Subject: CNC gantry router for school and sign workshops

Hello,

We supply vocational schools and small sign and joinery shops, and we need a CNC gantry router with a separate operator's stand for a laptop. It will cut wood, plastics and aluminium sheet. We expect to sell 60 a year.

The cutter must travel 600 mm across, 900 mm along and 200 mm vertically. We want 3.3 kW at 24,000 rpm, 15 m/min across and along, 7.5 m/min vertically, and a cutting force of 280 N. The table must carry a 60 kg workpiece and sink no more than 0.1 mm under a 280 N plunge. Cuts should be right to 0.15 mm over 300 mm.

Workshops are cramped. The machine without its stand must keep within 1.5 m wide, 1.7 m long and 1.6 m high in any position. Machine and stand together may weigh 350 kg, and two people must be able to move the machine over a level floor without a truck.

It has to work with what our customers own: M8 T-nuts for 10 mm slots, ER20 collets, 8 mm air hose, a 14-inch laptop (318 x 222 mm) and a 400 V, 16 A three-phase socket. Fine dust is everywhere. Customers provide the guarded bay. Still, where the gantry nears the ends of the bed, no gap may close below the 25 mm that ISO 13854 gives for fingers. One button at the operator's hand must stop everything, with the tool at rest within 5 s.

Our works cost should stay under 9,000 euros. The maker is a general machine builder with cutting, machining, fabrication and finishing in house, and regular suppliers for castings, mouldings, profiles, gears and catalogue parts.

Could you send us a proposal?

Regards,
Workshop Equipment Purchasing

## Design

## What the cut asks for

The main load is 280 N at the cutter, in any direction. With the tool low it twists the beam most when the head is in the middle, and it yaws the gantry most when the head is at one end. I estimate the moving masses at 102 kg for the whole gantry, 34 kg for the carriage with its slide, and 14 kg for the slide. An axis that leaves its rated travel trips a switch after 2 mm and meets a buffer after 12 mm (5 mm on Z). Stopping between the two takes 0.25² / (2 x 0.010) = 3.1 m/s² on X and Y.

## Layouts weighed

| Choice | Taken | Alternative | Why it loses |
|---|---|---|---|
| Long axis | Gantry moves over a fixed table | Table moves under a fixed bridge | A 900 mm table moving 900 mm sweeps 1.8 m; the limit is 1.7 m |
| Gantry drive | One screw under the table | A screw and servo on each side | A second screw, servo and drive, and two sides to keep in step, against a tight cost |
| Beam | Welded steel tube | Aluminium profile of the same section | A third of the shear stiffness, so three times the twist |
| Bed | Welded steel, milled | Iron casting | Patterns and heavy machining for 60 a year |
| Z motor | Beside the screw, by belt | On top of the screw | It would stay under 1.6 m, but makes the moving head taller and more top-heavy |

## One screw, and a gantry that stays square

The uprights run outside the bed on two size 20 guides. A 100 x 30 mm aluminium tie joins them below it, and the 20 mm ball screw drives the tie at its middle. With the tool 300 mm off centre, 280 N makes a yaw moment of 84 N·m. Each rail takes half through two blocks 138 mm apart: 42 / 0.138 = 304 N a block, which is small for this guide.

The screw is 1,049 mm long between bearings. With a 17.6 mm root its speed limit is about 15.1 x 10⁷ x 17.6 / 1,049² = 2,400 rpm. A 10 mm lead needs 1,500 rpm for 15 m/min; a 5 mm lead would need 3,000 and fail.

## A beam that resists twist

At its lowest the cutter hangs 308 mm below the beam's middle, so 280 N twists the beam by 86 N·m. The tube is 140 x 70 x 8 mm, and its front wall is milled to 5 mm at the rail seats. Its torsion constant is about 4.6 x 10⁶ mm⁴. The twist moves the cutter by 86,200 x 882 / (4 x 79,000 x 4.6 x 10⁶) x 308 = 0.016 mm. Milling the seats leaves shoulders, which set both rails straight.

## Thrust needed and given

Thrust is 2π x torque x 0.9 / lead.

| Axis | Needed: cut, stopping, weight | Servo and lead | Rated |
|---|---|---|---|
| Y | 280 + 102 x 3.1 = 600 N | 2.4 N·m, 10 mm | 1,350 N |
| X | 280 + 34 x 3.1 = 385 N | 1.27 N·m, 10 mm | 715 N |
| Z | 280 + 14 x 2.6 + 137 = 455 N | 1.27 N·m, 5 mm | 1,400 N |

The slide's weight can turn its screw backwards, so the Z servo has a brake. The screws are rolled, class C7, at about 0.05 mm error over 300 mm. Ground screws would be finer than the brief needs and would spend the cost aim.

## A table that doesn't sink

Ten aluminium planks make a 780 x 1,200 mm table with 10 mm slots. They lie on five bearers, each a 20 x 12 mm bar on a 30 x 50 x 2 mm tube. Over 678 mm, 280 N bends a bearer by 280 x 678³ / (48 x 210,000 x 233,000) = 0.04 mm. The bar alone would sink 3 mm.

## Making sixty a year

At this volume no sheet or steel piece earns its own tooling. Sheet is laser cut and bent. Precision goes where guides, bearings and motors sit. On welded pieces those seats are milled or ground after welding, when the distortion is over.

| Pieces | Material | Process |
|---|---|---|
| Base frame, bed, uprights, beam, table bearers | S235 | Sawn or laser cut, bent where needed, welded; seats milled or ground; powder coated |
| Cabinet, covers, hood, most of the pedestal | DC01, mostly 1.5 mm | Laser cut, bent, coated |
| Floor, electrical plate, flags, belt guard | Galvanised DX51D | Laser cut, bent where needed |
| Saddle, carriage, slide, clamp, nut housings, tie | 6061-T6 | Milled, anodised |
| Z motor plate | 6061-T6 | Laser cut, bored, tapped, anodised |
| Planks | 6063-T6 | Extrusion, sawn and drilled |
| Nut shims | Stainless 304 | Laser cut |
| Motion board | FR4 | Circuit board |

The shims come 0.5 to 1.5 mm thick in 0.05 mm steps and bring each nut level with its screw. That saves tight tolerances on a long chain of parts.

Guides, screws, bearing units, servos, drives, the ER20 spindle, chains, casters and switchgear are bought.

## Dust, cables and the stop

The electrics stand in the closed cabinet below the bed, and the main switch in a box on top of it. Two fans blow in through filters, and the air leaves by a vent field opposite. Bellows cover the beam's face.

Thirteen cables run from the cabinet through a chain under the bed. One ends at the Y switch; the others climb the right upright, and those for the head go on through the beam and a second chain. The 9 mm spindle cable rolls in a 62 mm arch, 6.9 times its diameter. An 8 mm hose feeds a blow gun on the right.

The stop button opens a two-channel safety relay. The servos lose their enable, the Z brake drops and the inverter brakes the spindle into a resistor. After 5 s two contactors cut the power.

## Assembly and service

The base comes first, then the electrical plate, deck and milled bed. The Y rails, tie and uprights follow, then the Y screw, beam, head with its hood, gantry covers and table. The bed's covers, switch box, rear panel and service door close the machine last. The service door hangs on two studs once its screws are out, until it is lifted off by its handles. The X and Z nuts are greased through plugged holes, the Y nut by a line to the tie's left end.

## Check against the brief

| Target | Verdict |
|---|---|
| Travel 600 x 900 x 200 mm | Met; 221 mm clear under the hood |
| 3.3 kW at 24,000 rpm | Met: 1.31 N·m x 2π x 400 |
| 15 and 7.5 m/min | Met, at 1,500 rpm on every screw |
| 280 N cut | Met in thrust on all axes; at the edge of a 12 mm bit it takes 280 x 0.006 = 1.68 N·m, which the spindle gives for a minute only (1.95 N·m, against 1.31 rated), so steady cuts at full force need a bit of 9 mm or less, or a stronger spindle |
| 60 kg on the table | Met: with all of it on one bearer, 600 x 678 / (4 x 6,020) = 17 MPa, where S235 yields at 235 MPa |
| Sinks 0.1 mm at most | 0.04 mm in the middle bearer, 0.06 mm with the bed's sides; between bearers to be tested |
| 0.15 mm over 300 mm | To be tested; encoders sit on the motors only |
| 1.5 x 1.7 x 1.6 m | Met: 1.30 x 1.51 x 1.44 m, over the mains inlet |
| 350 kg | To be tested: the pieces add up to about 316 kg, without the cables |
| Moved by two people | To be tested, on four braked swivel casters |
| T-nuts, collets, air, laptop, 16 A supply | Met for the first four: 10 mm slots, 18 x 7 mm below for the nut's 15 x 6 mm head; ER20; an 8 mm push-in union; 332 mm between the console's cheeks for the 318 mm laptop. The supply isn't shown: by rating, the inverter and the Y drive put 9 + 4.8 = 13.8 A on one phase, but their mains currents, harmonics included, have to be added up before release |
| 25 mm finger gap | Missed: the uprights keep 25 mm in front and 38 mm behind, but under the bed the tie closes fully on its stops, and the slot it runs in needs folding guards, clear of its cables, before release |
| Fine dust | To be tested; served by the filters, bellows and sealed bearings |
| One button stops everything, tool at rest in 5 s | To be tested; the spindle is estimated at 3 s |
| 9,000 euros | Not costed; served by tool-free sheet work, welded steel, rolled screws and one Y drive |

Besides the sum of the mains currents, one need stays open: the model doesn't have the folding guards on the tie's slot. How they fold up at both ends of the travel, and let the cables behind the tie pass, has to be worked out before release.

These are the trade-offs. I accept the first; the other three set sizes and parts:

- A bit that stands 15 mm out of the collet stops 8 mm above the planks. It needs a spoil board; surfacing the table takes a longer cutter.
- On a floor 2 mm uneven, a loaded machine puts an estimated 148 kg on one caster, which would leave a 150 kg caster nothing to spare. On a worse floor two diagonal casters, 784 mm apart across the machine, carry nearly all of it; with the pedestal left out, the head at one end and the workpiece 200 mm to that side, one takes about (291 + 60) / 2 + (34 x 300 + 60 x 200) / 784 = 204 kg, so all four are rated at 250 kg.
- On casters 266 mm apart across and 340 mm along, a side push of about 30 N at the console would tip the pedestal, and one from the front little more. Its foot is therefore 560 mm square, of 3 mm sheet, with casters 510 mm apart both ways. With the wheels turned inwards, about 24 x 9.81 x 235 / 777 = 71 N tips it. It must still be moved by its column, and be tested for tipping with the laptop on.
- The cabinet ends at 512 mm, so a main switch in its rear panel would be only 430 mm above the floor. EN 60204-1 asks for at least 0.6 m, so the switch sits at 640 mm, in a box on the deck behind the bed, with an earth lead of its own.

design.py (build123d, millimetres) builds the pieces and their assembly, and ends with product, the parts list, where each made piece names the folder of its shop programs. Part 1 of 5:

FILE: design.py
"""CNC gantry router, 600 x 900 x 200 mm, with its operator's pedestal."""

from collections import defaultdict, namedtuple
from contextlib import contextmanager
from itertools import pairwise
from math import atan2, cos, degrees, hypot, pi, radians, sin, sqrt, tan

from build123d import *


UP, DOWN, RIGHT, LEFT, BACK, FRONT = (0, 0, 1), (0, 0, -1), (1, 0, 0), (-1, 0, 0), (0, 1, 0), (0, -1, 0)
BOTH = (1, -1)
CUT = Mode.SUBTRACT

# Fasteners: coarse pitch, clearance hole, counterbore
PITCH = {3: 0.5, 4: 0.7, 5: 0.8, 6: 1.0, 8: 1.25, 10: 1.5}
CLEAR = {3: 3.4, 4: 4.5, 5: 5.5, 6: 6.6, 8: 9.0}
SINK = {3: 6.0, 4: 8.0, 5: 9.5, 6: 11.0, 8: 14.0}
CLINCH_HOLE, STUD_HOLE, STANDOFF_HOLE, DOWEL, LEAD_IN, TAG = 5.4, 4.0, 4.2, 6.0, 0.5, 0.8

# Rivet nuts, for tube too thin to tap: hole, where the thread begins, length
RIVET_NUT = {4: (6.0, 4.5, 10.5), 6: (9.0, 6.5, 14.5), 8: (11.0, 8.0, 17.5)}

# Cable windows that get a rubber edge or seal: length, width, corner radius
TROUGH_WINDOW, DECK_WINDOW, COLUMN_WINDOW, COVER_WINDOW = (70, 60, 12), (56, 36, 12), (50, 80, 10), (80, 70, 10)
BOARD_WINDOW, DRIVE_WINDOW, BEAM_WINDOW = (180, 38, 12), (340, 30, 10), (70, 38, 10)

# Sheet
SKIN, THIN, STOUT = 1.5, 1.0, 2.0
SEAM = 1.5

Y_TRAVEL, X_TRAVEL, Z_TRAVEL = (-655, 245), (-300, 300), (-75, 125)

# Past each end of it a switch trips, and the axis has room to stop before it meets a buffer; behind the buffers of X and Y stand solid stops
TRIP, OVERRUN, Z_OVERRUN = 2, 12, 5
BUFFER, BUFFER_ROOM, SQUEEZE = 15, 18, 4
Y_RANGE, X_RANGE, Z_RANGE = ((low - more, high + more) for (low, high), more in ((Y_TRAVEL, OVERRUN), (X_TRAVEL, OVERRUN), (Z_TRAVEL, Z_OVERRUN)))

# Cabinet
CAB_HALF, CAB_FRONT, CAB_REAR = 455, -675, 787
SKIRT, BEVEL, NOSE = 60, 10, 22
CORNER_X = (378.5, 443)
CORNER_REACH = -545
SIDE_REAR = 655
REAR_CORNER_Y, REAR_CORNER_WIDTH = 706, 98
DOOR_Y, DOOR_Z = (-647, 627), (130, 483)
VENT_OUTLINE = [(-345, 140), (575, 140), (598, 160), (598, 326), (-232, 326)]
VENT_FIRST, VENT_PITCH, VENT_RISE, VENT_COUNT, VENT_ROWS, VENT_HOLE = (-282, 180), 14, 11, 56, 12, 6
FAN, FAN_DEPTH, FAN_PITCH, FAN_Y, FAN_Z = 120, 25, 105, (-110, 90), 240
FAN_FILTER, FILTER_MAT, GRILLE = (132, 16), (124, 6), 3
HANDLE, HANDLE_Y, HANDLE_Z = (96, 10, 35), (-400, 380), 400  # on the service door
HANGER_NECK, HANGER_HEAD, HANGER_HOLE, HANGER_Z = 6, 9, 9.5, 440  # the service door hangs on two headed studs
HANGER_DROP = (HANGER_HOLE - HANGER_NECK) / 2
FRAME_BOND, DOOR_BOND, BED_BOND, DECK_BOND, FRONT_BOND = (645, 300), (575, 380), (78, 545), (-150, 700), (-150, -630)  # earth points
GUN_X, GUN_AT, HOLDER_SCREWS, HOSE_AT = 478, (-564, 419), [(-530, 450), (-530, 436)], (-354, 152)
COIL_ENDS, COIL_RADIUS, COIL_TURNS = ((498, -512, 328), (498, -373, 138)), 24, 14.25
HOSE, HOSE_LOOP = 8, (52, 26)  # width and drop of the loop under the gun's plug
INLET_AT, BOND_AT, LINK_AT, AIR_AT = (-250, 240), (-170, 240), (280, 190), (360, 190)  # on the rear panel
SWITCH_AT, SWITCH_BOX, SWITCH_BOX_Y, SWITCH_BOX_SCREW, SWITCH_MOUTH, SWITCH_BOND = (-250, 640), (84, 120, 170), 725, 53, (-250, 690), 560  # on the deck, with the handle at least 0.6 m up (EN 60204-1)
SWITCH_FACE = SWITCH_BOX_Y + SWITCH_BOX[1] / 2
KEY_NOTCH = (3.2, 24.1)  # width, and size over hole and notch, IEC 60947-5-1

# Base frame
TUBE, TUBE_WALL, BED_TUBE = 40, 2, 80
FRAME_LOW, FRAME_TOP, LONG_TOP = 100, 511, 500
FRAME_HALF = CAB_HALF - SKIN
CROSS_HALF = FRAME_HALF - TUBE
LONG_X = FRAME_HALF - TUBE / 2
LONG_Y = (-648, 782)
LOW_Z, HIGH_Z = FRAME_LOW + TUBE / 2, LONG_TOP - TUBE / 2
FRONT_TUBE_Y, REAR_TUBE_Y = LONG_Y[0] + TUBE / 2, CAB_REAR - SKIN - TUBE / 2
FLOOR_TUBE_Y, FLOOR_Z, FLOOR = (-330, 380), FRAME_LOW + TUBE, 0.8
FLOOR_TOP = FLOOR_Z + FLOOR
FLOOR_SCREWS, RACK_SCREWS = (-330, 330), (-160, -125)
PANEL_SCREWS, CORNER_SCREW = (-250, 250), 398
END_SCREWS = (-CORNER_SCREW, *PANEL_SCREWS, CORNER_SCREW)
DOOR_SCREWS_Z = (170, 400)
PANEL_LUG, PANEL_LUG_HOLE, DOOR_STUDS_Y = (25, 20, 24), 14, (-470, 540)
PANEL_STUDS_Z = (FRAME_LOW + TUBE + PANEL_LUG_HOLE, LONG_TOP - TUBE - PANEL_LUG_HOLE)
CASTER_X, CASTER_Y, CASTER_PLATE, CASTER_HOLES = 392, (-585, 720), 8, (55, 42)
DECK_Z = FRAME_TOP + THIN
TROUGH_X, TROUGH_WIDTH, TROUGH_Y = 225, 210, (-522, 572)

# Bed
BED_MID, BED_HALF = 25, 600
POST_Y = (BED_MID - 590, BED_MID + 590)
BED_BOLT_OFFSET, BED_BOLTS = 23, (-300, -150, 150, 300)
BED_END, BED_FLANGE, BED_BEND = 8, 55, 12
BED_INSIDE = BED_HALF - BED_END
SIDE_X, SIDE_Z, SIDE_SECTION = 364, 600, (50, 100, 3)
BED_TOP = SIDE_Z + SIDE_SECTION[1] / 2
PAD_SECTION, PAD_SEAT = (30, 10), 8
Y_RAIL_X, Y_RAIL_Z, Y_RAIL = SIDE_X + PAD_SEAT, 579, 2 * BED_HALF
Y_SWITCH, Y_SWITCH_AT, Y_SWITCH_HOLES = (26, 60, 26), (147, 616), (5, 19)
DOG, DOG_THROW, DOG_SINK = (24, 10), 2, 3.5
DOG_Y = [Y_SWITCH_AT[0] + end + s * (TRIP + DOG[0] / 2) for s, end in zip((-1, 1), Y_TRAVEL)]
END_COVER_HALF, END_COVER_Z, END_COVER_GAP, END_COVER_SCREW = 408, (513, 655), 25, (396, 542)
BACKSTOP, REAR_COVER_SCREW, COVER_APRON = (200, 638), (340, 542), 80
SHELF, SHELF_SEAT, SHIM, MILLING_STOCK = (80, 25), 23, 1, 2
MOTOR_COVER, MOTOR_COVER_Y, MOTOR_COVER_SCREW = (190, 130, 130), 718, 106

# Table
TABLE_LENGTH, TABLE_Z = 1200, 670
PLANKS, PLANK, PLANK_HEIGHT, SLOT_AT = 10, 78, 22, 65.5
SLOT_THROAT, SLOT_WIDTH, SLOT_FLOOR = 10, 18, 3  # T-slot for DIN 508 nuts, M8 x 10
BEARER, BEARER_SINK, BEARER_HALF, BEARER_Y = (20, 12), 7, 391, (-545, -272, 0, 272, 545)
BEARER_TUBE, TABLE_PAD = (30, 50, 2), (36, 30, TABLE_Z - BEARER[1] - BED_TOP)
BEARER_SCREW = SIDE_X - SIDE_SECTION[0] / 2
EDGE_STRIP, EDGE_STRIP_Z = (5, 1180, 20), 665.5

# Profile rail guides HG20 and HG15
Guide = namedtuple("Guide", "width height screw hole sink block_width block_length body_length top holes thread")
HG20 = Guide(20, 17.5, 5, 6, 8.5, 44, 77.5, 50.5, 30, (36, 32), 6)
HG15 = Guide(15, 15, 4, 4.5, 5.3, 34, 61.4, 39.4, 28, (26, 26), 5)
RAIL_PITCH, SIDE_NIPPLE = 60, 14

# Ball screws with DIN 69051 nuts and BK and BF supports
Screw = namedtuple("Screw", "d nut flange circle flats bolt journal free seat bearing bearing_width width height axis fixed_length holes seat_height")
SFU20 = Screw(20, 36, 58, 47, 44, 6, 15, 15, 12, 32, 9, 70, 48, 28, 27, (54, 15), 31.5)
SFU16 = Screw(16, 28, 48, 38, 40, 5, 12, 10, 10, 28, 8, 60, 43, 25, 25, (46, 13), 26)
NUT_FLANGE, NUT_BODY, FREE_LENGTH, COLLAR, LOCK_NUT = 10, 40, 20, 4, 7
Y_LEAD, X_LEAD, Z_LEAD = 10, 10, 5
NUT_HOUSING, NUT_HOUSING_HOLES = (48, 40, 44), (18, (20, 36))
Y_HOUSING, Y_HOUSING_HOLES, Y_HOUSING_SINK = (88, 54, 52), (68, 30), 9
GREASE_PORT, NIPPLE_REACH = (3, 25), 53  # the port lies this far off a nut's axis, and from its flange

# AC servos: flange, spigot, bolt circle, screw, shaft, shaft length
Servo = namedtuple("Servo", "flange spigot circle screw shaft reach")
SERVO_750, SERVO_400 = Servo(80, 70, 90, 6, 19, 35), Servo(60, 50, 70, 5, 14, 30)
SERVO_FLANGE, Y_SERVO, X_SERVO, Z_SERVO = 8, 130, 110, 150
Y_BRACKET = (100, 90, 13)
X_BRACKET, X_BRACKET_HOLES = (104, 64, 50), (86, 28)
BRACKET_GRIP, X_SPIGOT, X_BRACKET_BORE = 9, (44, 4), 36
Y_COUPLING, X_COUPLING = (40, 50, 5), (30, 40, 4)

# Y drive
SHELF_Z = DECK_Z + BED_END
Y_AXIS_Z = SHELF_Z + SHELF_SEAT + SFU20.axis
TIE_Y, TIE_SECTION, TIE_Z, TIE_SCREWS = 215, (100, 30), 532, 60
TIE_TOP, TIE_FRONT, TIE_REAR = TIE_Z + TIE_SECTION[1] / 2, TIE_Y - TIE_SECTION[0] / 2, TIE_Y + TIE_SECTION[0] / 2
TIE_SEAT = Y_AXIS_Z - Y_HOUSING[2] / 2 - SHIM
Y_STOPS, Y_BUFFERS, Y_BUFFER_Z = (TIE_FRONT + Y_RANGE[0] - SQUEEZE, TIE_REAR + Y_RANGE[1] + SQUEEZE), (-26, 0, 26), 531
Y_FREE, Y_FIXED, Y_TIP = Y_STOPS[0] - 15, Y_STOPS[1] + 2, 595
Y_SERVO_FACE = BED_MID + BED_HALF + Y_BRACKET[2]
STRAP_X, GREASE_STRAP_X = (310, 385), -220
GREASE_BLOCK, GREASE_BLOCK_X, GREASE_BLOCK_SCREW = (30, 14, 12), -384, -10
TRUNK_Y, TRUNK_ARCH = TIE_REAR + 25, (44, 34, 12)  # the cables' way under an upright: width, height, corner radius

# Uprights
UPRIGHT_X, UPRIGHT_PLATE, UPRIGHT_OUT = Y_RAIL_X + HG20.top, 6.5, 480
GRINDING_STOCK = 0.5
UPRIGHT_LOW, NOSE_Y, NOSE_KNEE, NOSE_TOP = 518, 140, 705, 828
COLUMN_Y, COLUMN_DEPTH, COLUMN_WALL, COLUMN_LOW = 325, 120, 4, 550
COLUMN_FRONT, COLUMN_REAR = COLUMN_Y - COLUMN_DEPTH / 2, COLUMN_Y + COLUMN_DEPTH / 2
Y_BLOCKS = (182, 320)
CAP, CAP_STEP, CAP_HOLES = 15.5, 8, (42, 24)
TAB_SCREWS_Y, TAB_SCREW_Z, TAB = (279, 369), 913, 18
SKIN_SCREWS_Z, COLUMN_WINDOW_Z = (579, 780), 655

# Beam
BEAM_Z, BEAM_FACE, BEAM_HALF, BEAM_SECTION = 1008, 315, 470, (70, 140, 8)
BEAM_SKIM, BEAM_RIDGE, BEAM_END, BEAM_END_FRONT = 3, 5, 10, 258
BEAM_REAR = BEAM_FACE - BEAM_SKIM + BEAM_SECTION[0]
BEAM_MID, BEAM_FOOT = BEAM_REAR - BEAM_SECTION[0] / 2, BEAM_Z - BEAM_SECTION[1] / 2 + MILLING_STOCK
SCREW_SEAT = BEAM_FACE - BEAM_SKIM + MILLING_STOCK
CAP_X = (UPRIGHT_X + UPRIGHT_OUT) / 2
BEAM_BONDS, GREASE_X, GREASE_HOLE = [(300, BEAM_Z - s * 60) for s in BOTH], -200, 16
COVER_FRONT, COVER_HALF, COVER_LIP, COVER_SCREWS, COVER_SCREW_Z = 256, 84, 70, (-360, -130, 130, 360), 48
X_RAIL, X_RAIL_Z, X_BLOCKS = 830, 47, (-59, 59)
X_AXIS_Y, X_FREE, X_FIXED, X_TIP = SCREW_SEAT - SFU16.axis, -432, 425, 496
X_SERVO_FACE = BEAM_HALF + BEAM_END + X_BRACKET[2]
SADDLE = (200, 138)
STOP_X, STOP_BLOCK, STOP_HOLES, STOP_BUFFER = SADDLE[0] / 2 + X_RANGE[1] + SQUEEZE, (48, 42, 26), (29, 41), 34
STOP_Z = HG20.width / 2 - X_RAIL_Z - STOP_BLOCK[2] / 2
SWITCH, SWITCH_ENDS, SWITCH_HOLES, SWITCH_SINK, BUSH = 18, (-8, 20), [(13, -5), (13, 5)], 3.5, 10  # about its sensing spot
FLAG, FLAG_LIFT, FLAG_SCREWS, FLAG_GAP = (23, 24), 6.5, (-6, 6), 1.5
FLAG_HEIGHT = HG20.top + FLAG_LIFT
X_SWITCH_X, X_SWITCH_LEAD = SADDLE[0] / 2 + FLAG[0] + X_TRAVEL[1] + TRIP, 458
BELLOWS_Y, BELLOWS_DEPTH, BELLOWS_HALF, PLEATS = 259, 11, 69.5, 32

# End housings
HOUSING_OUT, HOUSING_DEPTH, HOUSING_Z, HOUSING_HALF, HOUSING_BEVEL = 650, 144, 810, 282, 26
HOUSING_IN = UPRIGHT_OUT + SKIN
CHEEK_SCREW, CHEEK_SCREWS_Z, WRAP_SCREW = 33, 90, (75, 13)

# Carriage and Z axis
CARRIAGE_Y, CARRIAGE, CARRIAGE_Z, RAIL_SEAT = 234, 20, (920, 1305), 1
Z_RAIL, Z_RAIL_X, Z_RAIL_Z, Z_BLOCKS = 380, 56, 1112, (1042, 1130)
Z_BLOCK_SINK = 7.5
Z_AXIS_Y, Z_FREE, Z_FIXED, Z_TIP = CARRIAGE_Y - SFU16.axis, 965, 1268, 1339
Z_NUT = Z_FREE + FREE_LENGTH / 2 + BUFFER - Z_RANGE[0] + NUT_HOUSING[2]
SLIDE_BACK, SLIDE, SLIDE_HALF, SLIDE_CHANNEL = CARRIAGE_Y + RAIL_SEAT - HG15.top, 28, 76, 64
SLIDE_FRONT, SLIDE_Z = SLIDE_BACK - SLIDE, (922, CARRIAGE_Z[1] - BUFFER - Z_RANGE[1])
Z_FLAG, Z_SWITCH_X = sum(Z_BLOCKS) / 2, 87
Z_SWITCH_Z = [Z_FLAG + end + s * (FLAG[1] / 2 + TRIP) for s, end in zip((-1, 1), Z_TRAVEL)]
Z_PLATE, Z_PLATE_HALF, Z_PLATE_Y, Z_PLATE_SCREWS, Z_BUFFER_AT = 10, 85, (-26, 124), (-75, -38, 38, 75), (-54, -16)
PULLEY_TEETH, BELT_PITCH, BELT_WIDTH, BELT_CENTRES, PULLEY_HUB = 24, 5, 15, 90, 9
PULLEY_D = PULLEY_TEETH * BELT_PITCH / pi
GUARD, GUARD_SCREW, HEAD_BONDS = (54, 142, 30), (36, 72), [(68, 90), (68, 0), (-68, 90)]  # about the Z screw

# Spindle
SPINDLE, SPINDLE_Z, SPINDLE_LENGTH, SPINDLE_NOSE, SPINDLE_SHAFT, COLLET_NUT, CUTTER = 100, 877, 265, (70, 39), (30, 68), (34, 19), (12, 15)
CLAMP, CLAMP_Z, CLAMP_GAP, CLAMP_BOLTS, CLAMP_SCREWS, CLAMP_GRIP = (140, 60, 70), 960, 2, (120, 40), (90, 44), 30
SPINDLE_Y = SLIDE_FRONT - CLAMP[1]
SPINDLE_PLUG, SPINDLE_PLUG_X = 26, -32

# Hood
HOOD_HALF, HOOD_FRONT, HOOD_Z, HOOD_BEVEL, HOOD_TOP_REAR = 102, 45, (913, 1440), 15, 272
HOOD_SEAM, HOOD_REAR, REAR_COVER_Z = 208, 365, (1138, 1375)
HOOD_STUD, HOOD_STUDS_Z = 11, 210
HOOD_STRAPS_Y, HOOD_STRAP_Z, HOOD_BOND, REAR_COVER_BOND = (92, 155), 1190, (180, 1340), (-50, 1350)
HOOD_SCREWS_Z, REAR_COVER_SCREWS_Z = (960, 1060), (1170, 1280)
BOX_AT, BOX, LEAD_AT = (287, 1220), (50, 50, 30), (278, 1405)
LEAD_WAY = [(22, 0, 0), (58, 0, -9), (88, -2, -36), (108, -12, -74), (126, -36, -90), (108, -58, -74), (68, -60, -68), (24, -60, -76), (-4, -62, -104), (-8, -62, -140), (-2, -62, -178)]

# Drag chains; headings of the links from the fixed end
CHAIN_PITCH, CHAIN_WIDTH, CHAIN_HEIGHT, CHAIN_WALL, CHAIN_PIN = 42, 60, 36, 1.3, 13
ANCHOR, ANCHOR_SCREW, BRACKET_EAR = 2, 37, 7
X_CHAIN_AT, X_CHAIN = (48, 333), [0] * 7 + [8, 42, 81, 120, 151] + [168.5] * 6
Y_CHAIN_Y, Y_CHAIN = 55, [0] * 4 + [36, 72, 108, 144] + [180] * 8  # fixed near the middle of the travel
TROUGH_MOUTH, COVER_MOUTH, DECK_MOUTH = Y_CHAIN_Y + 75, (X_CHAIN_AT[0] - 70, X_CHAIN_AT[1] + 5), (72, MOTOR_COVER_Y - 2)

# Electrical plate
RACK_X, RACK_Y, RACK_FOOT = -190, (-450, 550), 80
RACK_TOP_SCREWS = [(RACK_X + 12, y) for y in FLOOR_TUBE_Y]
DIN_Y, DIN_Z, DIN_LENGTH, DIN_SCREWS = 350, 365, 370, (-178, 178)
INVERTER, INVERTER_AT = (126, 186, 160), (90, 300)
DRIVE, DRIVE_Y, DRIVE_Z = (55, 170, 150), (-35, -110, -185), 300
FILTER, FILTER_AT = (150, 60, 70), (380, 215)
RESISTOR, RESISTOR_AT = (165, 60, 30), (90, 462)
BOARD, BOARD_AT, BOARD_HOLES, BOARD_LIFT = (180, 100, 1.6), (-340, 310), [(u, v) for u in (-85, 0, 85) for v in (-45, 45)], 10 - SKIN
BOARD_PLUGS = {"supply": (-74, 1), "inverter": (-54, 1), "Y": (-22, 1), "X": (22, 1), "Z": (58, 1),
               "brake": (-74, -1), "relay": (-60, -1), "X switches": (-40, -1), "Y switch": (-18, -1), "Z switches": (16, -1), "probe": (36, -1), "panel": (62, -1)}  # along the board; top or bottom edge
EARTH_BAR, EARTH_AT, EARTH_WAYS, DUCT_Z = (150, 12, 12), (520, 240), [55 - 10 * k for k in range(12)], 173
RACK_WINDOWS = {"Board window edge": (-340, BOARD_WINDOW), "Drive window edge": (-50, DRIVE_WINDOW)}
BOARD_USB = 6
LUG = 8
MAIN_SWITCH = (50, 70, 58)

# Pedestal, about the middle of its foot
PEDESTAL_AT = (1111, 305)
FOOT, FOOT_SHEET, FOOT_TOP, FOOT_SKIRT, FOOT_CASTERS, BOSS = (560, 560), 3, 115, 33, (510, 510), (20, 32)
STEM_HALF, STEM_Y, STEM_RADIUS, EMBLEM, EMBLEM_Z = 101, (-50, 185), 16, 94, 515
CONSOLE_HALF, CONSOLE_Y, CONSOLE_Z, CONSOLE_BEVEL = 194, (-243, 215), (703, 777), 15
CHEEK_RISE, CHEEK_SLOPE = 19, (-90, -20)
CONSOLE_RIB, LID_LIP = 20, 12
SWIVEL = (-15, 165)
LID_SCREWS = [(s * x, y) for s in BOTH for x, y in ((182, -150), (60, 203))]
FASCIA_SCREWS = [(s * 130, -226) for s in BOTH]
BUTTON_Y, STOP_BUTTON_X, BUTTON_X, BUTTON_PITCH, BUTTON_HOLE = -200, -149, -100, 36, 22.3  # 22 mm controls, IEC 60947-5-1
BUTTONS = ("Grey", "Green", "Black", "Green", "Green", "Black")  # reset, start, hold, home, spindle, lamp
HUB_AT, LAPTOP, LAPTOP_Y, LAPTOP_LEAN = (126, -196), (318, 222, 16), -48, 9


# ---------------------------------------------------------------- features

def on(x, y, z, way=UP, across=None):
    """A place whose z points along way, and whose x along across."""
    return Location(Plane((x, y, z), x_dir=across, z_dir=way))


def grid(a, b):
    """The corners of a rectangle about the origin."""
    return [(i * a / 2, j * b / 2) for i in BOTH for j in BOTH]


def block(x, y, z, mode=Mode.ADD):
    """A box; each of x, y and z is a size about the origin, or (from, to)."""
    spans = [sorted(s) if isinstance(s, tuple) else (-s / 2, s / 2) for s in (x, y, z)]
    with Locations(tuple(a for a, b in spans)):
        Box(*(b - a for a, b in spans), align=Align.MIN, mode=mode)


def rod(d, z0, z1, where=(Location(),), mode=Mode.ADD):
    with Locations(*[place * Pos(0, 0, (z0 + z1) / 2) for place in where]):
        Cylinder(d / 2, abs(z1 - z0), mode=mode)


def holes(d, depth, where):
    rod(d, 0, -depth, where, CUT)


def tapped(d, depth, where):
    """Blind threads, with the tap drill two pitches deeper."""
    holes(d, depth, where)
    holes(round(d - PITCH[d], 1), depth + 2 * PITCH[d], where)


def counterbored(d, depth, sink, where):
    holes(CLEAR[d], depth, where)
    holes(SINK[d], sink, where)


def outline(plane, points, radius=0):
    with BuildSketch(plane) as sketch:
        Polygon(*points, align=None)
        if radius:
            fillet(sketch.vertices(), radius)
    return sketch.sketch


def plate(plane, points, t, radius=0, mode=Mode.ADD):
    extrude(outline(plane, points, radius), t, dir=plane.z_dir, mode=mode)


def span(xs, ys):
    """A rectangle's corners, anticlockwise."""
    return [(xs[0], ys[0]), (xs[1], ys[0]), (xs[1], ys[1]), (xs[0], ys[1])]


def pad(plane, x, y, w, h, t, radius=0, mode=Mode.ADD):
    plate(plane, span((x - w / 2, x + w / 2), (y - h / 2, y + h / 2)), t, radius, mode)


def window(plane, x, y, w, h, t, radius):
    pad(plane, x, y, w, h, t, radius, CUT)


def cable_window(plane, x, y, size, t):
    window(plane, x, y, *size[:2], t, size[2])


def turned(profile, mode=Mode.ADD):
    """A body of revolution about z, from (radius, z)."""
    revolve(outline(Plane.XZ, profile), Axis.Z, mode=mode)


def hexagon(flats, z0, z1, mode=Mode.ADD):
    with BuildSketch(Plane.XY.offset(z0)) as sketch:
        RegularPolygon(flats / 2, 6, major_radius=False)
    extrude(sketch.sketch, z1 - z0, mode=mode)


def tube(plane, w, h, wall, length):
    """Cold-formed hollow section to EN 10219, about plane."""
    with BuildSketch(plane) as sketch:
        RectangleRounded(w, h, 2 * wall)
        RectangleRounded(w - 2 * wall, h - 2 * wall, wall, mode=CUT)
    extrude(sketch.sketch, length / 2, both=True)


def folded(plane, line, t, length, radius=None):
    """A folded sheet of one section, length long from plane. line is one of its faces; the metal lies to its left."""
    corners = [Vector(p) for p in line]
    ways = [(b - a).normalized() for a, b in pairwise(corners)]
    lefts = [Vector(-w.Y, w.X) for w in ways]
    with BuildSketch(plane) as sketch:
        with BuildLine():
            for side in (0, t):
                here = corners[0] + lefts[0] * side
                for k, (a, b) in enumerate(pairwise(ways)):
                    back = ((radius or t) + t * (a.cross(b).Z > 0)) * tan(radians(a.get_angle(b) / 2))
                    start = corners[k + 1] - a * back + lefts[k] * side
                    Line(here, start)
                    here = corners[k + 1] + b * back + lefts[k + 1] * side
                    TangentArc(start, here, tangent=a)
                Line(here, corners[-1] + lefts[-1] * side)
            for k in (0, -1):
                Line(corners[k], corners[k] + lefts[k] * t)
        make_face()
    extrude(sketch.sketch, length, dir=plane.z_dir)


# Angle, outside length, what is left off at each end of the root, and what the tip gains at each end
Flange = namedtuple("Flange", "angle length trim flare", defaults=((0, 0), (0, 0)))
Leaf = namedtuple("Leaf", "plane width length")


def flange(plane, a, b, t, spec):
    """Bends a flange from the edge a to b of a sheet that lies on plane, left of that edge. The inside radius is t."""
    a, b, n = plane.from_local_coords(a), plane.from_local_coords(b), plane.z_dir
    along = (b - a).normalized()
    a, b, out = a + along * spec.trim[0], b - along * spec.trim[1], along.cross(n)
    width, turn, rise = (b - a).length, radians(spec.angle), (2 * t if spec.angle > 0 else -t)
    root = outline(Plane(a, x_dir=along, z_dir=out), span((0, width), (0, t)))
    revolve(root, Axis(a + n * rise, -along if spec.angle > 0 else along), abs(spec.angle))
    leaf = Plane(b + out * rise * sin(turn) + n * rise * (1 - cos(turn)), x_dir=-along, z_dir=n * cos(turn) - out * sin(turn))
    flat = spec.length - 2 * t * tan(abs(turn) / 2)
    plate(leaf, [(0, 0), (width, 0), (width + spec.flare[0], flat), (-spec.flare[1], flat)], t)
    return Leaf(leaf, width, flat)


def lip(leaf, t, spec):
    """A further flange on a flange's tip."""
    return flange(leaf.plane, (leaf.width, leaf.length), (0, leaf.length), t, spec)


def tray(plane, points, t, flanges):
    """A sheet with its outer face on plane and these outside corners, anticlockwise; flanges rise from the edges with their numbers."""
    corners = [Vector(p) for p in points]
    ways = [(b - a).normalized() for a, b in pairwise(corners + corners[:1])]
    backs = [2 * t * tan(radians(flanges[k].angle / 2)) if k in flanges else 0 for k in range(len(ways))]
    flat = [c + (ways[k] * backs[k - 1] - ways[k - 1] * backs[k]) / ways[k - 1].cross(ways[k]).Z for k, c in enumerate(corners)]
    plate(plane, flat, t)
    return {k: flange(plane, flat[k], flat[(k + 1) % len(flat)], t, spec) for k, spec in flanges.items()}


def mirrored(piece):
    with BuildPart() as part:
        add(mirror(piece, Plane.YZ, mode=Mode.PRIVATE))
    return part.part


# ---------------------------------------------------------------- hole patterns

def rail_holes(length):
    count = int(length - 10) // RAIL_PITCH + 1
    return [(k - (count - 1) / 2) * RAIL_PITCH for k in range(count)]


def block_holes(guide, centres):
    """(along the rail, across it) for the blocks at these centres."""
    return [(c + a, b) for c in centres for a, b in grid(*guide.holes)]


def nut_holes(screw):
    return [(s * screw.circle / 2 * cos(radians(a)), screw.circle / 2 * sin(radians(a))) for s in BOTH for a in (-45, 0, 45)]


def servo_holes(servo):
    return grid(servo.circle / sqrt(2), servo.circle / sqrt(2))


def support_holes(screw, free, fixed):
    """(along the screw, across it) for the free support's middle and the fixed one's inner face."""
    return [(free, s * screw.holes[0] / 2) for s in BOTH] + [(fixed + screw.fixed_length / 2 + b, a) for a, b in grid(*screw.holes)]


def lug_holes(size):
    """Two diagonal holes in the lugs above and below a device."""
    return [(s * (size[0] / 2 - LUG), s * (size[1] / 2 + LUG)) for s in BOTH]


def chain_pivots(headings):
    pivots = [Vector(0, 0, 0)]
    for heading in headings:
        pivots.append(pivots[-1] + Vector(cos(radians(heading)), 0, sin(radians(heading))) * CHAIN_PITCH)
    return pivots


def vent_holes():
    return [(VENT_FIRST[0] + (k + row / 2) * VENT_PITCH, VENT_FIRST[1] + row * VENT_RISE) for row in range(VENT_ROWS) for k in range(VENT_COUNT)]


FAN_SCREWS = [(y + s * FAN_PITCH / 2, FAN_Z + s * FAN_PITCH / 2) for y in FAN_Y for s in BOTH]
HANDLE_SCREWS = [(y + s * HANDLE[0] / 2, HANDLE_Z) for y in HANDLE_Y for s in BOTH]
DOOR_STUDS = [(y, z) for y in DOOR_STUDS_Y for z in PANEL_STUDS_Z]
DOOR_SCREWS = [(y, z) for y in POST_Y for z in DOOR_SCREWS_Z]
CHEEK_SCREWS = [(COLUMN_Y + y, HOUSING_Z + z) for y, z in grid(HOUSING_DEPTH - 2 * CHEEK_SCREW, 2 * CHEEK_SCREWS_Z)]
SLOTS_X = [(k - PLANKS / 2) * PLANK + SLOT_AT for k in range(PLANKS)]
DEVICE_SCREWS = [(y - u, z + v) for size, (y, z) in ((INVERTER, INVERTER_AT), (FILTER, FILTER_AT), *((DRIVE, (y, DRIVE_Z)) for y in DRIVE_Y)) for u, v in lug_holes(size)]
DEVICE_SCREWS += [(RESISTOR_AT[0] + s * (RESISTOR[0] / 2 - LUG), RESISTOR_AT[1]) for s in BOTH] + [(EARTH_AT[0], EARTH_AT[1] + s * (EARTH_BAR[0] / 2 - LUG)) for s in BOTH]
DIN_RAIL_SCREWS = [(DIN_Y + y, DIN_Z) for y in DIN_SCREWS]
X_CHAIN_Z = BEAM_Z + COVER_HALF + ANCHOR + CHAIN_HEIGHT / 2
X_CHAIN_END = Vector(*X_CHAIN_AT, X_CHAIN_Z) + chain_pivots(X_CHAIN)[-1]
X_CHAIN_SCREWS = [(X_CHAIN_AT[1], round(X_CHAIN_END.Z) + s * 30) for s in BOTH]
Y_CHAIN_Z = TIE_Z - TIE_SECTION[1] / 2 - ANCHOR - CHAIN_HEIGHT / 2 - chain_pivots(Y_CHAIN)[-1].Z
Y_CHAIN_END = Y_CHAIN_Y - round(chain_pivots(Y_CHAIN)[-1].X)
TROUGH_FLOOR = Y_CHAIN_Z - CHAIN_HEIGHT / 2 - ANCHOR - THIN
BOX_SCREWS = [(BOX_AT[0] + s * 18, BOX_AT[1] + s * 18) for s in BOTH]


# ---------------------------------------------------------------- base frame

def make_long_tube():
    with BuildPart() as part:
        tube(Plane.XZ, TUBE, TUBE, TUBE_WALL, LONG_Y[1] - LONG_Y[0])
    return part.part


def make_panel_lug():
    """An angle on a long tube, flush with its outer face, so that the nut of a panel's stud stands in the open."""
    w, foot, height = PANEL_LUG
    with BuildPart() as part:
        folded(Plane.XZ.offset(-w / 2), [(-foot, 0), (0, 0), (0, height)], STOUT, w)
        holes(CLEAR[4], STOUT, [on(0, 0, PANEL_LUG_HOLE, RIGHT)])
    return part.part


def make_post():
    """On the left its holes take the service door's screws and stud; on the right they vent it for welding."""
    with BuildPart() as part:
        tube(Plane.XY, TUBE, TUBE, TUBE_WALL, HIGH_Z - LOW_Z - TUBE)
        holes(RIVET_NUT[4][0], TUBE_WALL, [on(-TUBE / 2, 0, z - (LOW_Z + HIGH_Z) / 2, LEFT) for z in (*DOOR_SCREWS_Z, HANGER_Z)])
    return part.part


def cross_tube(screws):
    with BuildPart() as part:
        tube(Plane.YZ, TUBE, TUBE, TUBE_WALL, 2 * CROSS_HALF)
        holes(RIVET_NUT[4][0], TUBE_WALL, [on(x, 0, TUBE / 2) for x in screws])
    return part.part


def make_end_tube():
    return cross_tube(END_SCREWS)


def make_floor_tube():
    return cross_tube(FLOOR_SCREWS + RACK_SCREWS)


def make_bed_tube():
    with BuildPart() as part:
        tube(Plane.YZ, BED_TUBE, TUBE, TUBE_WALL, 2 * CROSS_HALF)
        holes(RIVET_NUT[4][0], TUBE_WALL, [on(x, -BED_BOLT_OFFSET, TUBE / 2) for x in END_SCREWS])
        holes(RIVET_NUT[8][0], TUBE_WALL, [on(x, BED_BOLT_OFFSET, TUBE / 2) for x in BED_BOLTS])
    return part.part


def make_caster_plate():
    with BuildPart() as part:
        plate(Plane.XY, span((-40, 54), (-34, 34)), CASTER_PLATE, 5)
        holes(6, CASTER_PLATE, [on(x, y, CASTER_PLATE) for x, y in grid(*CASTER_HOLES)])
    return part.part


def make_floor():
    with BuildPart() as part:
        plate(Plane.XY, span((SEAM - CROSS_HALF, CROSS_HALF - SEAM), (FRONT_TUBE_Y - 10, REAR_TUBE_Y + 10)), FLOOR, 3)
        holes(CLEAR[4], FLOOR, [on(x, y, FLOOR) for x in FLOOR_SCREWS + RACK_SCREWS for y in FLOOR_TUBE_Y])
    return part.part


# ---------------------------------------------------------------- cabinet

def make_side_panel_left():
    """Bevelled round the nose, with a skirt whose hem leaves the casters room to swivel."""
    front, top, low, cut = CAB_FRONT + BEVEL, DECK_Z - BEVEL, FRAME_LOW + 8, 16
    bevel, mitre = BEVEL * sqrt(2), 3
    points = [(front + 35, SKIRT), (SIDE_REAR, SKIRT), (SIDE_REAR, top), (front + cut, top), (front, top - cut), (front, low + cut),
              (front + cut, low), (front + cut, low - BEVEL), (front + 25, low - BEVEL), (front + 25, SKIRT + BEVEL)]
    with BuildPart() as part:
        tray(Plane.YZ, points, SKIN, {0: Flange(90, 10, trim=(4, 0)), 2: Flange(45, bevel, (SIDE_REAR - CORNER_REACH, 1), (0, mitre)), 3: Flange(45, bevel, (1, 1), (mitre, mitre)),
                                      4: Flange(45, bevel, (1, 1), (mitre, mitre)), 5: Flange(45, bevel, (1, 0), (mitre, 0))})
        plate(Plane.YZ, span((DOOR_Y[0] - SEAM, DOOR_Y[1] + SEAM), (DOOR_Z[0] - SEAM, DOOR_Z[1] + SEAM)), SKIN, 6 + SEAM, CUT)
        holes(STUD_HOLE, SKIN, [on(SKIN, *FRAME_BOND, RIGHT)])
    return part.part


def make_side_panel_right():
    return mirrored(make_side_panel_left())


def make_side_door():
    """A fixed panel on the right, open behind its vent plate; the cooling air leaves by it."""
    low, high = VENT_FIRST[1] - 7, VENT_FIRST[1] + (VENT_ROWS - 1) * VENT_RISE + 7
    first, lean = VENT_FIRST[0] - 12, (high - low) * VENT_PITCH / 2 / VENT_RISE
    last = first + (VENT_COUNT - 1) * VENT_PITCH + 16
    with BuildPart() as part:
        plate(Plane.YZ, span(DOOR_Y, DOOR_Z), SKIN, 6)
        plate(Plane.YZ, [(first, low), (last, low), (last + lean, high), (first + lean, high)], SKIN, 4, CUT)
        holes(STUD_HOLE, SKIN, [on(SKIN, y, z, RIGHT) for y, z in DOOR_STUDS + [DOOR_BOND]])
        holes(CLEAR[4], SKIN, [on(SKIN, y, z, RIGHT) for y, z in HOLDER_SCREWS])
        holes(14.5, SKIN, [on(SKIN, *HOSE_AT, RIGHT)])
    return part.part


def make_service_door():
    """On the left, before the electrics. Air comes in only through its two filters; with its screws out it hangs on two studs until it is lifted off."""
    with BuildPart() as part:
        plate(Plane.YZ, span(DOOR_Y, (DOOR_Z[0], DOOR_Z[1] - SEAM)), SKIN, 6)
        holes(FAN - 4, SKIN, [on(SKIN, y, FAN_Z, RIGHT) for y in FAN_Y])
        holes(CLEAR[4], SKIN, [on(SKIN, y, z, RIGHT) for y, z in DOOR_SCREWS + FAN_SCREWS + HANDLE_SCREWS])
        holes(HANGER_HOLE, SKIN, [on(SKIN, y, HANGER_Z - HANGER_DROP, RIGHT) for y in POST_Y])
        holes(STUD_HOLE, SKIN, [on(SKIN, *DOOR_BOND, RIGHT)])
    return part.part


def make_vent_plate():
    with BuildPart() as part:
        blank = outline(Plane.XY, VENT_OUTLINE, 5).face()
        pierced = Face(blank.outer_wire(), [Wire.make_circle(VENT_HOLE / 2, Plane((y, z, 0))) for y, z in vent_holes()])
        extrude(Plane.YZ * pierced, THIN, dir=RIGHT, clean=False)
    return part.part


def front_strip(x0, x1, reach, screws):
    """The cabinet's nose, which hooks over the frame; y counts from its face."""
    top, low = FRAME_TOP + SKIN, FRAME_LOW - SKIN
    line = [(reach - CAB_FRONT, top), (NOSE, top), (0, top - NOSE), (0, low + NOSE), (NOSE, low), (FRONT_TUBE_Y + 7 - CAB_FRONT, low)]
    folded(Plane.YZ.offset(x0), line, SKIN, x1 - x0)
    holes(CLEAR[4], SKIN, [on(x, POST_Y[0] - BED_BOLT_OFFSET - CAB_FRONT, top) for x in screws] + [on(x, FRONT_TUBE_Y - CAB_FRONT, low, DOWN) for x in screws])


def make_front_panel():
    with BuildPart() as part:
        front_strip(1 - CORNER_X[0], CORNER_X[0] - 1, BED_MID - BED_HALF - 4, PANEL_SCREWS)
        holes(STUD_HOLE, SKIN, [on(FRONT_BOND[0], FRONT_BOND[1] - CAB_FRONT, FRAME_TOP + SKIN)])
    return part.part


def make_front_corner_right():
    with BuildPart() as part:
        front_strip(0, CORNER_X[1] - CORNER_X[0], CORNER_REACH, [CORNER_SCREW - CORNER_X[0]])
    return part.part


def make_front_corner_left():
    return mirrored(make_front_corner_right())


def make_rear_corner():
    half = REAR_CORNER_WIDTH / 2
    with BuildPart() as part:
        tray(Plane.YZ, span((-half, half), (FRAME_LOW - 4, DECK_Z - BEVEL)), SKIN, {2: Flange(45, BEVEL * sqrt(2) - 0.5)})
        holes(STUD_HOLE, SKIN, [on(SKIN, 0, z, RIGHT) for z in PANEL_STUDS_Z])
    return part.part


def make_rear_panel():
    low, shoulder = FRAME_LOW - 4, DECK_Z - BEVEL
    side = Flange(90, CAB_REAR - REAR_CORNER_Y - REAR_CORNER_WIDTH / 2 - SEAM, trim=(0, 0))
    with BuildPart() as part:
        tray(Plane.XZ, [(-CAB_HALF, low), (CAB_HALF, low), (CAB_HALF, shoulder - 3), (CAB_HALF - BEVEL - 3, DECK_Z), (BEVEL + 3 - CAB_HALF, DECK_Z), (-CAB_HALF, shoulder - 3)], SKIN, {1: side, 5: side})
        holes(CLEAR[4], SKIN, [on(x, 0, z, BACK) for x in END_SCREWS for z in (LOW_Z, FRAME_TOP - TUBE / 2)])
        holes(CLEAR[4], SKIN, [on(INLET_AT[0] + u, 0, INLET_AT[1] + v, BACK) for u, v in grid(60, 60)])
        for d, (x, z) in ((56, INLET_AT), (STUD_HOLE, BOND_AT), (20.5, LINK_AT), (14.5, AIR_AT)):
            holes(d, SKIN, [on(x, 0, z, BACK)])
    return part.part


def make_deck():
    """Its edges are bent down as the bevels over the side panels."""
    half, notch, front, rear = CAB_HALF - BEVEL, CORNER_X[0] - 1, BED_MID - BED_HALF - 3, CAB_REAR - 2
    bevel, corner = BEVEL * sqrt(2) - 0.5, rear - SIDE_REAR
    points = [(front, -notch), (CORNER_REACH + 1, -notch), (CORNER_REACH + 1, -half), (rear, -half), (rear, half), (CORNER_REACH + 1, half), (CORNER_REACH + 1, notch), (front, notch)]
    with BuildPart() as part:
        tray(Plane.YX, points, THIN, {2: Flange(45, bevel, trim=(0, corner)), 4: Flange(45, bevel, trim=(corner, 0))})
        holes(CLEAR[4], THIN, [on(x, y, 0) for x, y in RACK_TOP_SCREWS])
        holes(STUD_HOLE, THIN, [on(*DECK_BOND, 0)])
        window(Plane.YX, sum(TROUGH_Y) / 2, TROUGH_X, TROUGH_Y[1] - TROUGH_Y[0] - 6, TROUGH_WIDTH - 6, THIN, 5)
        holes(CLEAR[8], THIN, [on(x, y + s * BED_BOLT_OFFSET, 0) for x in BED_BOLTS for y, s in zip(POST_Y, BOTH)])
        holes(CLEAR[4], THIN, [on(x, POST_Y[1] + BED_BOLT_OFFSET, 0) for x in END_SCREWS])
        holes(CLINCH_HOLE, THIN, [on(s * MOTOR_COVER_SCREW, MOTOR_COVER_Y, 0) for s in BOTH] + [on(SWITCH_AT[0] + s * SWITCH_BOX_SCREW, SWITCH_BOX_Y, 0) for s in BOTH])
        cable_window(Plane.YX, *reversed(DECK_MOUTH), DECK_WINDOW, THIN)  # the Y servo's cables
        cable_window(Plane.XY.offset(-THIN), *SWITCH_MOUTH, DECK_WINDOW, THIN)  # the main switch's cables
    return part.part


def make_chain_trough():
    half, rim = TROUGH_WIDTH / 2, FRAME_TOP - TROUGH_FLOOR - THIN
    line = [(-half - 17, rim), (-half, rim), (-half, 0), (half, 0), (half, rim), (half + 17, rim)]
    with BuildPart() as part:
        folded(Plane.XZ.offset(-TROUGH_Y[1]), line, THIN, TROUGH_Y[1] - TROUGH_Y[0], radius=3)
        holes(CLINCH_HOLE, THIN, [on(s * ANCHOR_SCREW, Y_CHAIN_Y, THIN) for s in BOTH])
        cable_window(Plane.XY, 0, TROUGH_MOUTH, TROUGH_WINDOW, THIN)
    return part.part


def make_trough_end():
    with BuildPart() as part:
        pad(Plane.XZ.offset(-THIN / 2), 0, (FRAME_TOP - TROUGH_FLOOR) / 2, TROUGH_WIDTH, FRAME_TOP - TROUGH_FLOOR, THIN, 2)
    return part.part


def make_electrical_plate():
    """From floor to deck, screwed to both; each device comes off it from the front."""
    height = FRAME_TOP - FLOOR_TOP
    at = lambda y, z: on(0, y, z - FLOOR_TOP, LEFT)
    rib = Flange(90, 30, trim=(1, 1))
    with BuildPart() as part:
        tray(Plane.YZ, span(RACK_Y, (0, height)), SKIN, {0: Flange(90, RACK_FOOT, trim=(1, 1)), 1: rib, 2: Flange(90, 22, trim=(1, 1)), 3: rib})
        holes(CLEAR[4], SKIN, [on(x - RACK_X, y, SKIN) for x in RACK_SCREWS for y in FLOOR_TUBE_Y])
        holes(CLINCH_HOLE, SKIN, [at(y, z) for y, z in DEVICE_SCREWS + DIN_RAIL_SCREWS] + [on(x - RACK_X, y, height) for x, y in RACK_TOP_SCREWS])
        holes(STANDOFF_HOLE, SKIN, [at(BOARD_AT[0] + u, BOARD_AT[1] + v) for u, v in BOARD_HOLES])
        for y, size in RACK_WINDOWS.values():
            cable_window(Plane.YZ, y, DUCT_Z - FLOOR_TOP, size, SKIN)
    return part.part


def make_motion_board():
    with BuildPart() as part:
        pad(Plane.XY, 0, 0, *BOARD)
        holes(3.2, BOARD[2], [on(x, y, BOARD[2]) for x, y in BOARD_HOLES])
    return part.part


# ---------------------------------------------------------------- bed and table

def bed_side(dogs):
    w, h, wall = SIDE_SECTION
    with BuildPart() as part:
        tube(Plane.XZ, w, h, wall, 2 * BED_INSIDE)
        holes(CLEAR[5], wall, [on(w / 2, y, Y_RAIL_Z - SIDE_Z, RIGHT) for y in rail_holes(Y_RAIL)])  # room for the rail's screws
        holes(CLEAR[6], wall, [on(0, y - BED_MID, h / 2) for y in BEARER_Y])  # under the table's pads
        for y in dogs:
            holes(RIVET_NUT[6][0], wall, [on(w / 2, y - BED_MID, Y_SWITCH_AT[1] - DOG_THROW - SIDE_Z, RIGHT)])
    return part.part


def make_bed_side_right():
    return bed_side(DOG_Y)


def make_bed_side_left():
    return mirrored(bed_side(()))


def make_rail_pad():
    """Milled after welding; the rail lies against the shoulder."""
    w, t = PAD_SECTION
    with BuildPart() as part:
        block(Y_RAIL, w, (0, t))
        block(Y_RAIL, (-HG20.width / 2, w / 2), (PAD_SEAT, t), CUT)
        holes(5, PAD_SEAT, [on(x, 0, PAD_SEAT) for x in rail_holes(Y_RAIL)])
    return part.part


def make_table_pad():
    """Milled after welding, in the set-up of the rail seats."""
    w, depth, t = TABLE_PAD
    with BuildPart() as part:
        block(w, depth, (0, t))
        holes(6, t, [on(0, 0, t)])
    return part.part


def make_y_dog():
    """Steel, for the Y switch; turned about its screw, it moves the point of tripping by 2 mm either way."""
    d, t = DOG
    with BuildPart() as part:
        rod(d, 0, t)
        counterbored(6, t, DOG_SINK, [on(0, -DOG_THROW, t)])
    return part.part


BED_WEB = Plane.XZ.offset(-BED_END)


def bed_end():
    folded(Plane.YZ.offset(-SIDE_X), [(0, BED_TOP - DECK_Z), (0, 0), (BED_FLANGE, 0)], BED_END, 2 * SIDE_X, radius=BED_BEND)
    for s in BOTH:
        window(BED_WEB, s * 190, 82, 210, 66, BED_END, 20)
    holes(CLEAR[8], BED_END, [on(x, POST_Y[0] + BED_BOLT_OFFSET - BED_MID + BED_HALF, BED_END) for x in BED_BOLTS])

def make_bed_end():
    """In front; its ears carry the cover."""
    ear_x, ear_z = END_COVER_SCREW
    with BuildPart() as part:
        bed_end()
        pad(BED_WEB, 0, ear_z - DECK_Z, 2 * ear_x + 18, 18, BED_END, 4)
        holes(5, BED_END, [on(s * x, 0, z - DECK_Z, FRONT) for x, z in (END_COVER_SCREW, BACKSTOP) for s in BOTH])
    return part.part


def make_bed_rear_end():
    """No wider than the bed, so that the uprights run past it."""
    with BuildPart() as part:
        bed_end()
        holes(48, BED_END, [on(0, 0, Y_AXIS_Z - DECK_Z, FRONT)])
        holes(5, BED_END, [on(s * x, 0, z - DECK_Z, FRONT) for x, z in (REAR_COVER_SCREW, BACKSTOP) for s in BOTH])
        holes(4, BED_END, [on(-BED_BOND[0], 0, BED_BOND[1] - DECK_Z, FRONT)])
    return part.part


def bearing_shelf(s, stop, rows):
    """Welded to a bed end's flange and web; its free end is the gantry's solid stop. Seat, shoulder and threads are milled in the set-up of the rail seats."""
    (w, t), length = SHELF, BED_MID + s * BED_INSIDE - stop
    block(w, (0, length), (0, t))
    block(w, (length - s * BED_BEND, length), (0, BED_BEND), CUT)
    block((-SFU20.width / 2, w / 2), (0, length), (SHELF_SEAT, t), CUT)
    tapped(6, 16, [on(x, y - stop, SHELF_SEAT) for y, x in rows])


def make_bearing_shelf():
    with BuildPart() as part:
        bearing_shelf(1, Y_STOPS[1], support_holes(SFU20, Y_FREE, Y_FIXED)[2:])
    return part.part


def make_front_shelf():
    with BuildPart() as part:
        bearing_shelf(-1, Y_STOPS[0], support_holes(SFU20, Y_FREE, Y_FIXED)[:2])
    return part.part


def bed_cover(half, top, screws):
    side = Flange(90, 22)
    leaves = tray(Plane.XZ, span((-half, half), (0, END_COVER_Z[1] - END_COVER_Z[0])), SKIN, {1: side, 2: Flange(90, top, trim=(1, 1)), 3: side})
    holes(CLEAR[5], SKIN, [on(s * x, 0, z - END_COVER_Z[0], BACK) for x, z in screws for s in BOTH])
    return leaves


def make_bed_front_cover():
    """With the gantry on its solid stop, 25 mm are left between these tabs and the uprights (ISO 13854)."""
    deep = 74
    with BuildPart() as part:
        leaves = bed_cover(END_COVER_HALF, 20, [END_COVER_SCREW])
        for k, ends in ((1, (leaves[1].width - deep, leaves[1].width)), (3, (0, deep))):
            plate(leaves[k].plane, span(ends, (leaves[k].length, leaves[k].length + 23)), SKIN)
        holes(4, SKIN, [on(s * END_COVER_HALF, y, z, (s, 0, 0)) for s in BOTH for y, z in ((-13, 8), (-37, 57))])  # to hang it by for coating
    return part.part


def make_bed_rear_cover():
    """The uprights pass it 38 mm off. Its top reaches under the table, and keeps chips and fingers from the Y coupling."""
    with BuildPart() as part:
        bed_cover(SIDE_X, COVER_APRON, [REAR_COVER_SCREW, BACKSTOP])
        window(Plane.XZ, 0, 0, 150, 2 * (Y_AXIS_Z + SERVO_750.flange / 2 + 5 - END_COVER_Z[0]), SKIN, 6)
    return part.part


def make_y_motor_cover():
    w, length, height = MOTOR_COVER
    wall = Flange(90, height - 2 * THIN)
    with BuildPart() as part:
        leaves = tray(Plane.YX.offset(-height), span((-length / 2, length / 2), (-w / 2, w / 2)), THIN, {0: wall, 1: Flange(90, height - 1, trim=(1, 1)), 2: wall})
        for k in (0, 2):
            lip(leaves[k], THIN, Flange(-90, 20))
        holes(CLEAR[4], THIN, [on(s * MOTOR_COVER_SCREW, 0, THIN) for s in BOTH])
    return part.part


def make_switch_box():
    """On the deck, with the main switch in its rear wall. Its corners are welded shut; the welds aren't drawn"""
    (w, length, height), middle = SWITCH_BOX, SWITCH_AT[1] - DECK_Z
    wall, end = Flange(90, height - 2 * SKIN), Flange(90, height - 1, trim=(0.5, 0.5))
    with BuildPart() as part:
        leaves = tray(Plane.YX.offset(-height), span((-length / 2, length / 2), (-w / 2, w / 2)), SKIN, {0: wall, 1: end, 2: wall, 3: end})
        for k in (0, 2):
            lip(leaves[k], SKIN, Flange(-90, 20))
        holes(CLEAR[4], SKIN, [on(s * SWITCH_BOX_SCREW, 0, SKIN) for s in BOTH])
        holes(BUTTON_HOLE, SKIN, [on(0, length / 2, middle, BACK)])
        holes(STUD_HOLE, SKIN, [on(0, length / 2, SWITCH_BOND - DECK_Z, BACK)])
        block(KEY_NOTCH[0], (length / 2 - SKIN, length / 2), (middle, middle + KEY_NOTCH[1] - BUTTON_HOLE / 2), CUT)
    return part.part


def make_table_bearer():
    """About its top, which is milled once the tube is welded under it."""
    w, t = BEARER
    with BuildPart() as part:
        block(2 * BEARER_HALF, w, (-t, 0))
        tapped(5, 8, [on(x, 0, 0) for x in SLOTS_X])
        counterbored(6, t, BEARER_SINK, [on(s * BEARER_SCREW, 0, 0) for s in BOTH])
    return part.part


def make_bearer_tube():
    """Between the bed's sides; it makes its bearer 62 deep."""
    with BuildPart() as part:
        tube(Plane.YZ, *BEARER_TUBE, 2 * (SIDE_X - SIDE_SECTION[0] - 2))
    return part.part


def make_edge_strip():
    with BuildPart() as part:
        block(*EDGE_STRIP)
    return part.part


def plank_section():
    """Outline and chamber of the table's extrusion, whose slot has a groove for the screws' heads."""
    throat, wide, lip_low, floor = SLOT_THROAT / 2, SLOT_WIDTH / 2, PLANK_HEIGHT - 7, SLOT_FLOOR + 5
    flank = [(throat + 0.6, PLANK_HEIGHT), (throat, PLANK_HEIGHT - 0.6), (throat, lip_low), (wide, lip_low), (wide, floor), (throat, floor), (throat, SLOT_FLOOR)]
    slot = [(SLOT_AT + u, v) for u, v in flank] + [(SLOT_AT - u, v) for u, v in reversed(flank)]
    return [(0.1, 0), (PLANK - 0.1, 0), (PLANK - 0.1, PLANK_HEIGHT), *slot, (0.1, PLANK_HEIGHT)], span((3, SLOT_AT - wide - 3.5), (3, PLANK_HEIGHT - 4))


def make_table_plank():
    rim, chamber = plank_section()
    with BuildPart() as part:
        plate(Plane.XZ.offset(-TABLE_LENGTH / 2), rim, TABLE_LENGTH)
        plate(Plane.XZ.offset(-TABLE_LENGTH / 2), chamber, TABLE_LENGTH, mode=CUT)
        holes(CLEAR[5], SLOT_FLOOR, [on(SLOT_AT, y, SLOT_FLOOR) for y in BEARER_Y])
    return part.part


# ---------------------------------------------------------------- drives

def lead_in(d):
    turned([(0, 0), (d / 2 + LEAD_IN, 0), (d / 2, -LEAD_IN), (0, -LEAD_IN)], CUT)


def grease_port(w):
    """On the side of a nut's housing, w wide."""
    return on(-w / 2, GREASE_PORT[0], -GREASE_PORT[1], LEFT, DOWN)


def nut_seat(screw, length, w):
    """The bore, threads and grease port for a ball nut whose flange lies on z = 0."""
    holes(screw.nut, length, [Location()])
    lead_in(screw.nut)
    tapped(screw.bolt, 12, [on(x, y, 0) for x, y in nut_holes(screw)])
    holes(6, 8, [grease_port(w)])
    holes(6 - PITCH[6], w / 2, [grease_port(w)])


def make_y_nut_housing():
    w, length, height = Y_HOUSING
    with BuildPart() as part:
        pad(Plane.XY.offset(-length), 0, 0, w, height, length, 3)
        nut_seat(SFU20, length, w)
        counterbored(8, height, Y_HOUSING_SINK, [on(u, height / 2, v - length / 2, BACK) for u, v in grid(*Y_HOUSING_HOLES)])
    return part.part


def make_y_nut_shim():
    """One of a set from 0.5 to 1.5 thick in steps of 0.05, chosen to bring the nut in line with its screw."""
    with BuildPart() as part:
        pad(Plane.XY, 0, 0, *Y_HOUSING[:2], SHIM, 2)
        holes(CLEAR[8], SHIM, [on(x, y, SHIM) for x, y in grid(*Y_HOUSING_HOLES)])
    return part.part


def make_nut_housing():
    """For X and Z; on Z it carries the lower buffer."""
    w, height, length = NUT_HOUSING
    with BuildPart() as part:
        pad(Plane.XY.offset(-length), 0, 0, w, height, length, 2)
        nut_seat(SFU16, length, w)
        tapped(5, 13, [on(s * NUT_HOUSING_HOLES[0], -height / 2, -z, FRONT) for s in BOTH for z in NUT_HOUSING_HOLES[1]])
        tapped(5, 10, [on(SFU16.circle / 2, 0, -length, DOWN)])
    return part.part


def make_nut_shim():
    """Under the nut housings of X and Z; one of a set from 0.5 to 1.5 thick in steps of 0.05. Sideways the housing floats on its screws until they are tightened."""
    w, _, length = NUT_HOUSING
    with BuildPart() as part:
        pad(Plane.XY, 0, length / 2, w, length, SHIM, 2)
        holes(CLEAR[5], SHIM, [on(s * NUT_HOUSING_HOLES[0], y, SHIM) for s in BOTH for y in NUT_HOUSING_HOLES[1]])
    return part.part


def servo_seat(servo, depth):
    """The bore for a servo's spigot, under its flange on z = 0."""
    holes(servo.spigot, depth, [Location()])
    lead_in(servo.spigot)


def make_y_motor_bracket():
    """A steel pad on the bed's rear end; faced, bored and tapped in the set-up of the screw's seats."""
    w, h, t = Y_BRACKET
    with BuildPart() as part:
        pad(Plane.XY.offset(-t), 0, 0, w, h, t, 5)
        servo_seat(SERVO_750, t)
        holes(SERVO_750.screw, t, [on(x, y, 0) for x, y in servo_holes(SERVO_750)])
    return part.part


def make_x_motor_bracket():
    """Its spigot centres it in the beam's end."""
    (w, h, length), (spigot, reach) = X_BRACKET, X_SPIGOT
    screws = [on(x, y, 0) for x, y in grid(*X_BRACKET_HOLES)]
    with BuildPart() as part:
        pad(Plane.XY.offset(-length), 0, 0, w, h, length, 5)
        rod(spigot - 0.04, -length - reach, -length)
        chamfer(part.edges().sort_by(Axis.Z)[0], LEAD_IN)
        holes(X_BRACKET_BORE, length + reach, [Location()])
        servo_seat(SERVO_400, 5)
        counterbored(6, length, length - BRACKET_GRIP, screws)
        tapped(SERVO_400.screw, 12, [on(x, y, 0) for x, y in servo_holes(SERVO_400)])
        holes(8.5, h / 2, [on(-0.35 * X_COUPLING[0], h / 2, -z, BACK) for z in (20, 44)])  # for the coupling's key
    return part.part


def make_z_motor_plate():
    """About the Z screw; its slots set the belt's tension."""
    with BuildPart() as part:
        plate(Plane.XY, span((-Z_PLATE_HALF, Z_PLATE_HALF), Z_PLATE_Y), Z_PLATE, 8)
        holes(26, Z_PLATE, [on(0, 0, Z_PLATE)])
        holes(SERVO_400.spigot, Z_PLATE, [on(0, BELT_CENTRES, Z_PLATE)])
        chamfer(part.edges(Select.LAST).sort_by(Axis.Z)[0], LEAD_IN)
        holes(5, Z_PLATE, [on(x, BELT_CENTRES + y, Z_PLATE) for x, y in servo_holes(SERVO_400)] + [on(*Z_BUFFER_AT, Z_PLATE)])
        holes(4, Z_PLATE, [on(s * GUARD_SCREW[0], GUARD_SCREW[1], Z_PLATE) for s in BOTH] + [on(x, y, Z_PLATE) for x, y in HEAD_BONDS])
        with BuildSketch():
            with Locations(*[(x, CARRIAGE_Y + CARRIAGE / 2 - Z_AXIS_Y) for x in Z_PLATE_SCREWS]):
                SlotCenterToCenter(3, CLEAR[6], rotation=90)
        extrude(amount=Z_PLATE, mode=CUT)
    return part.part
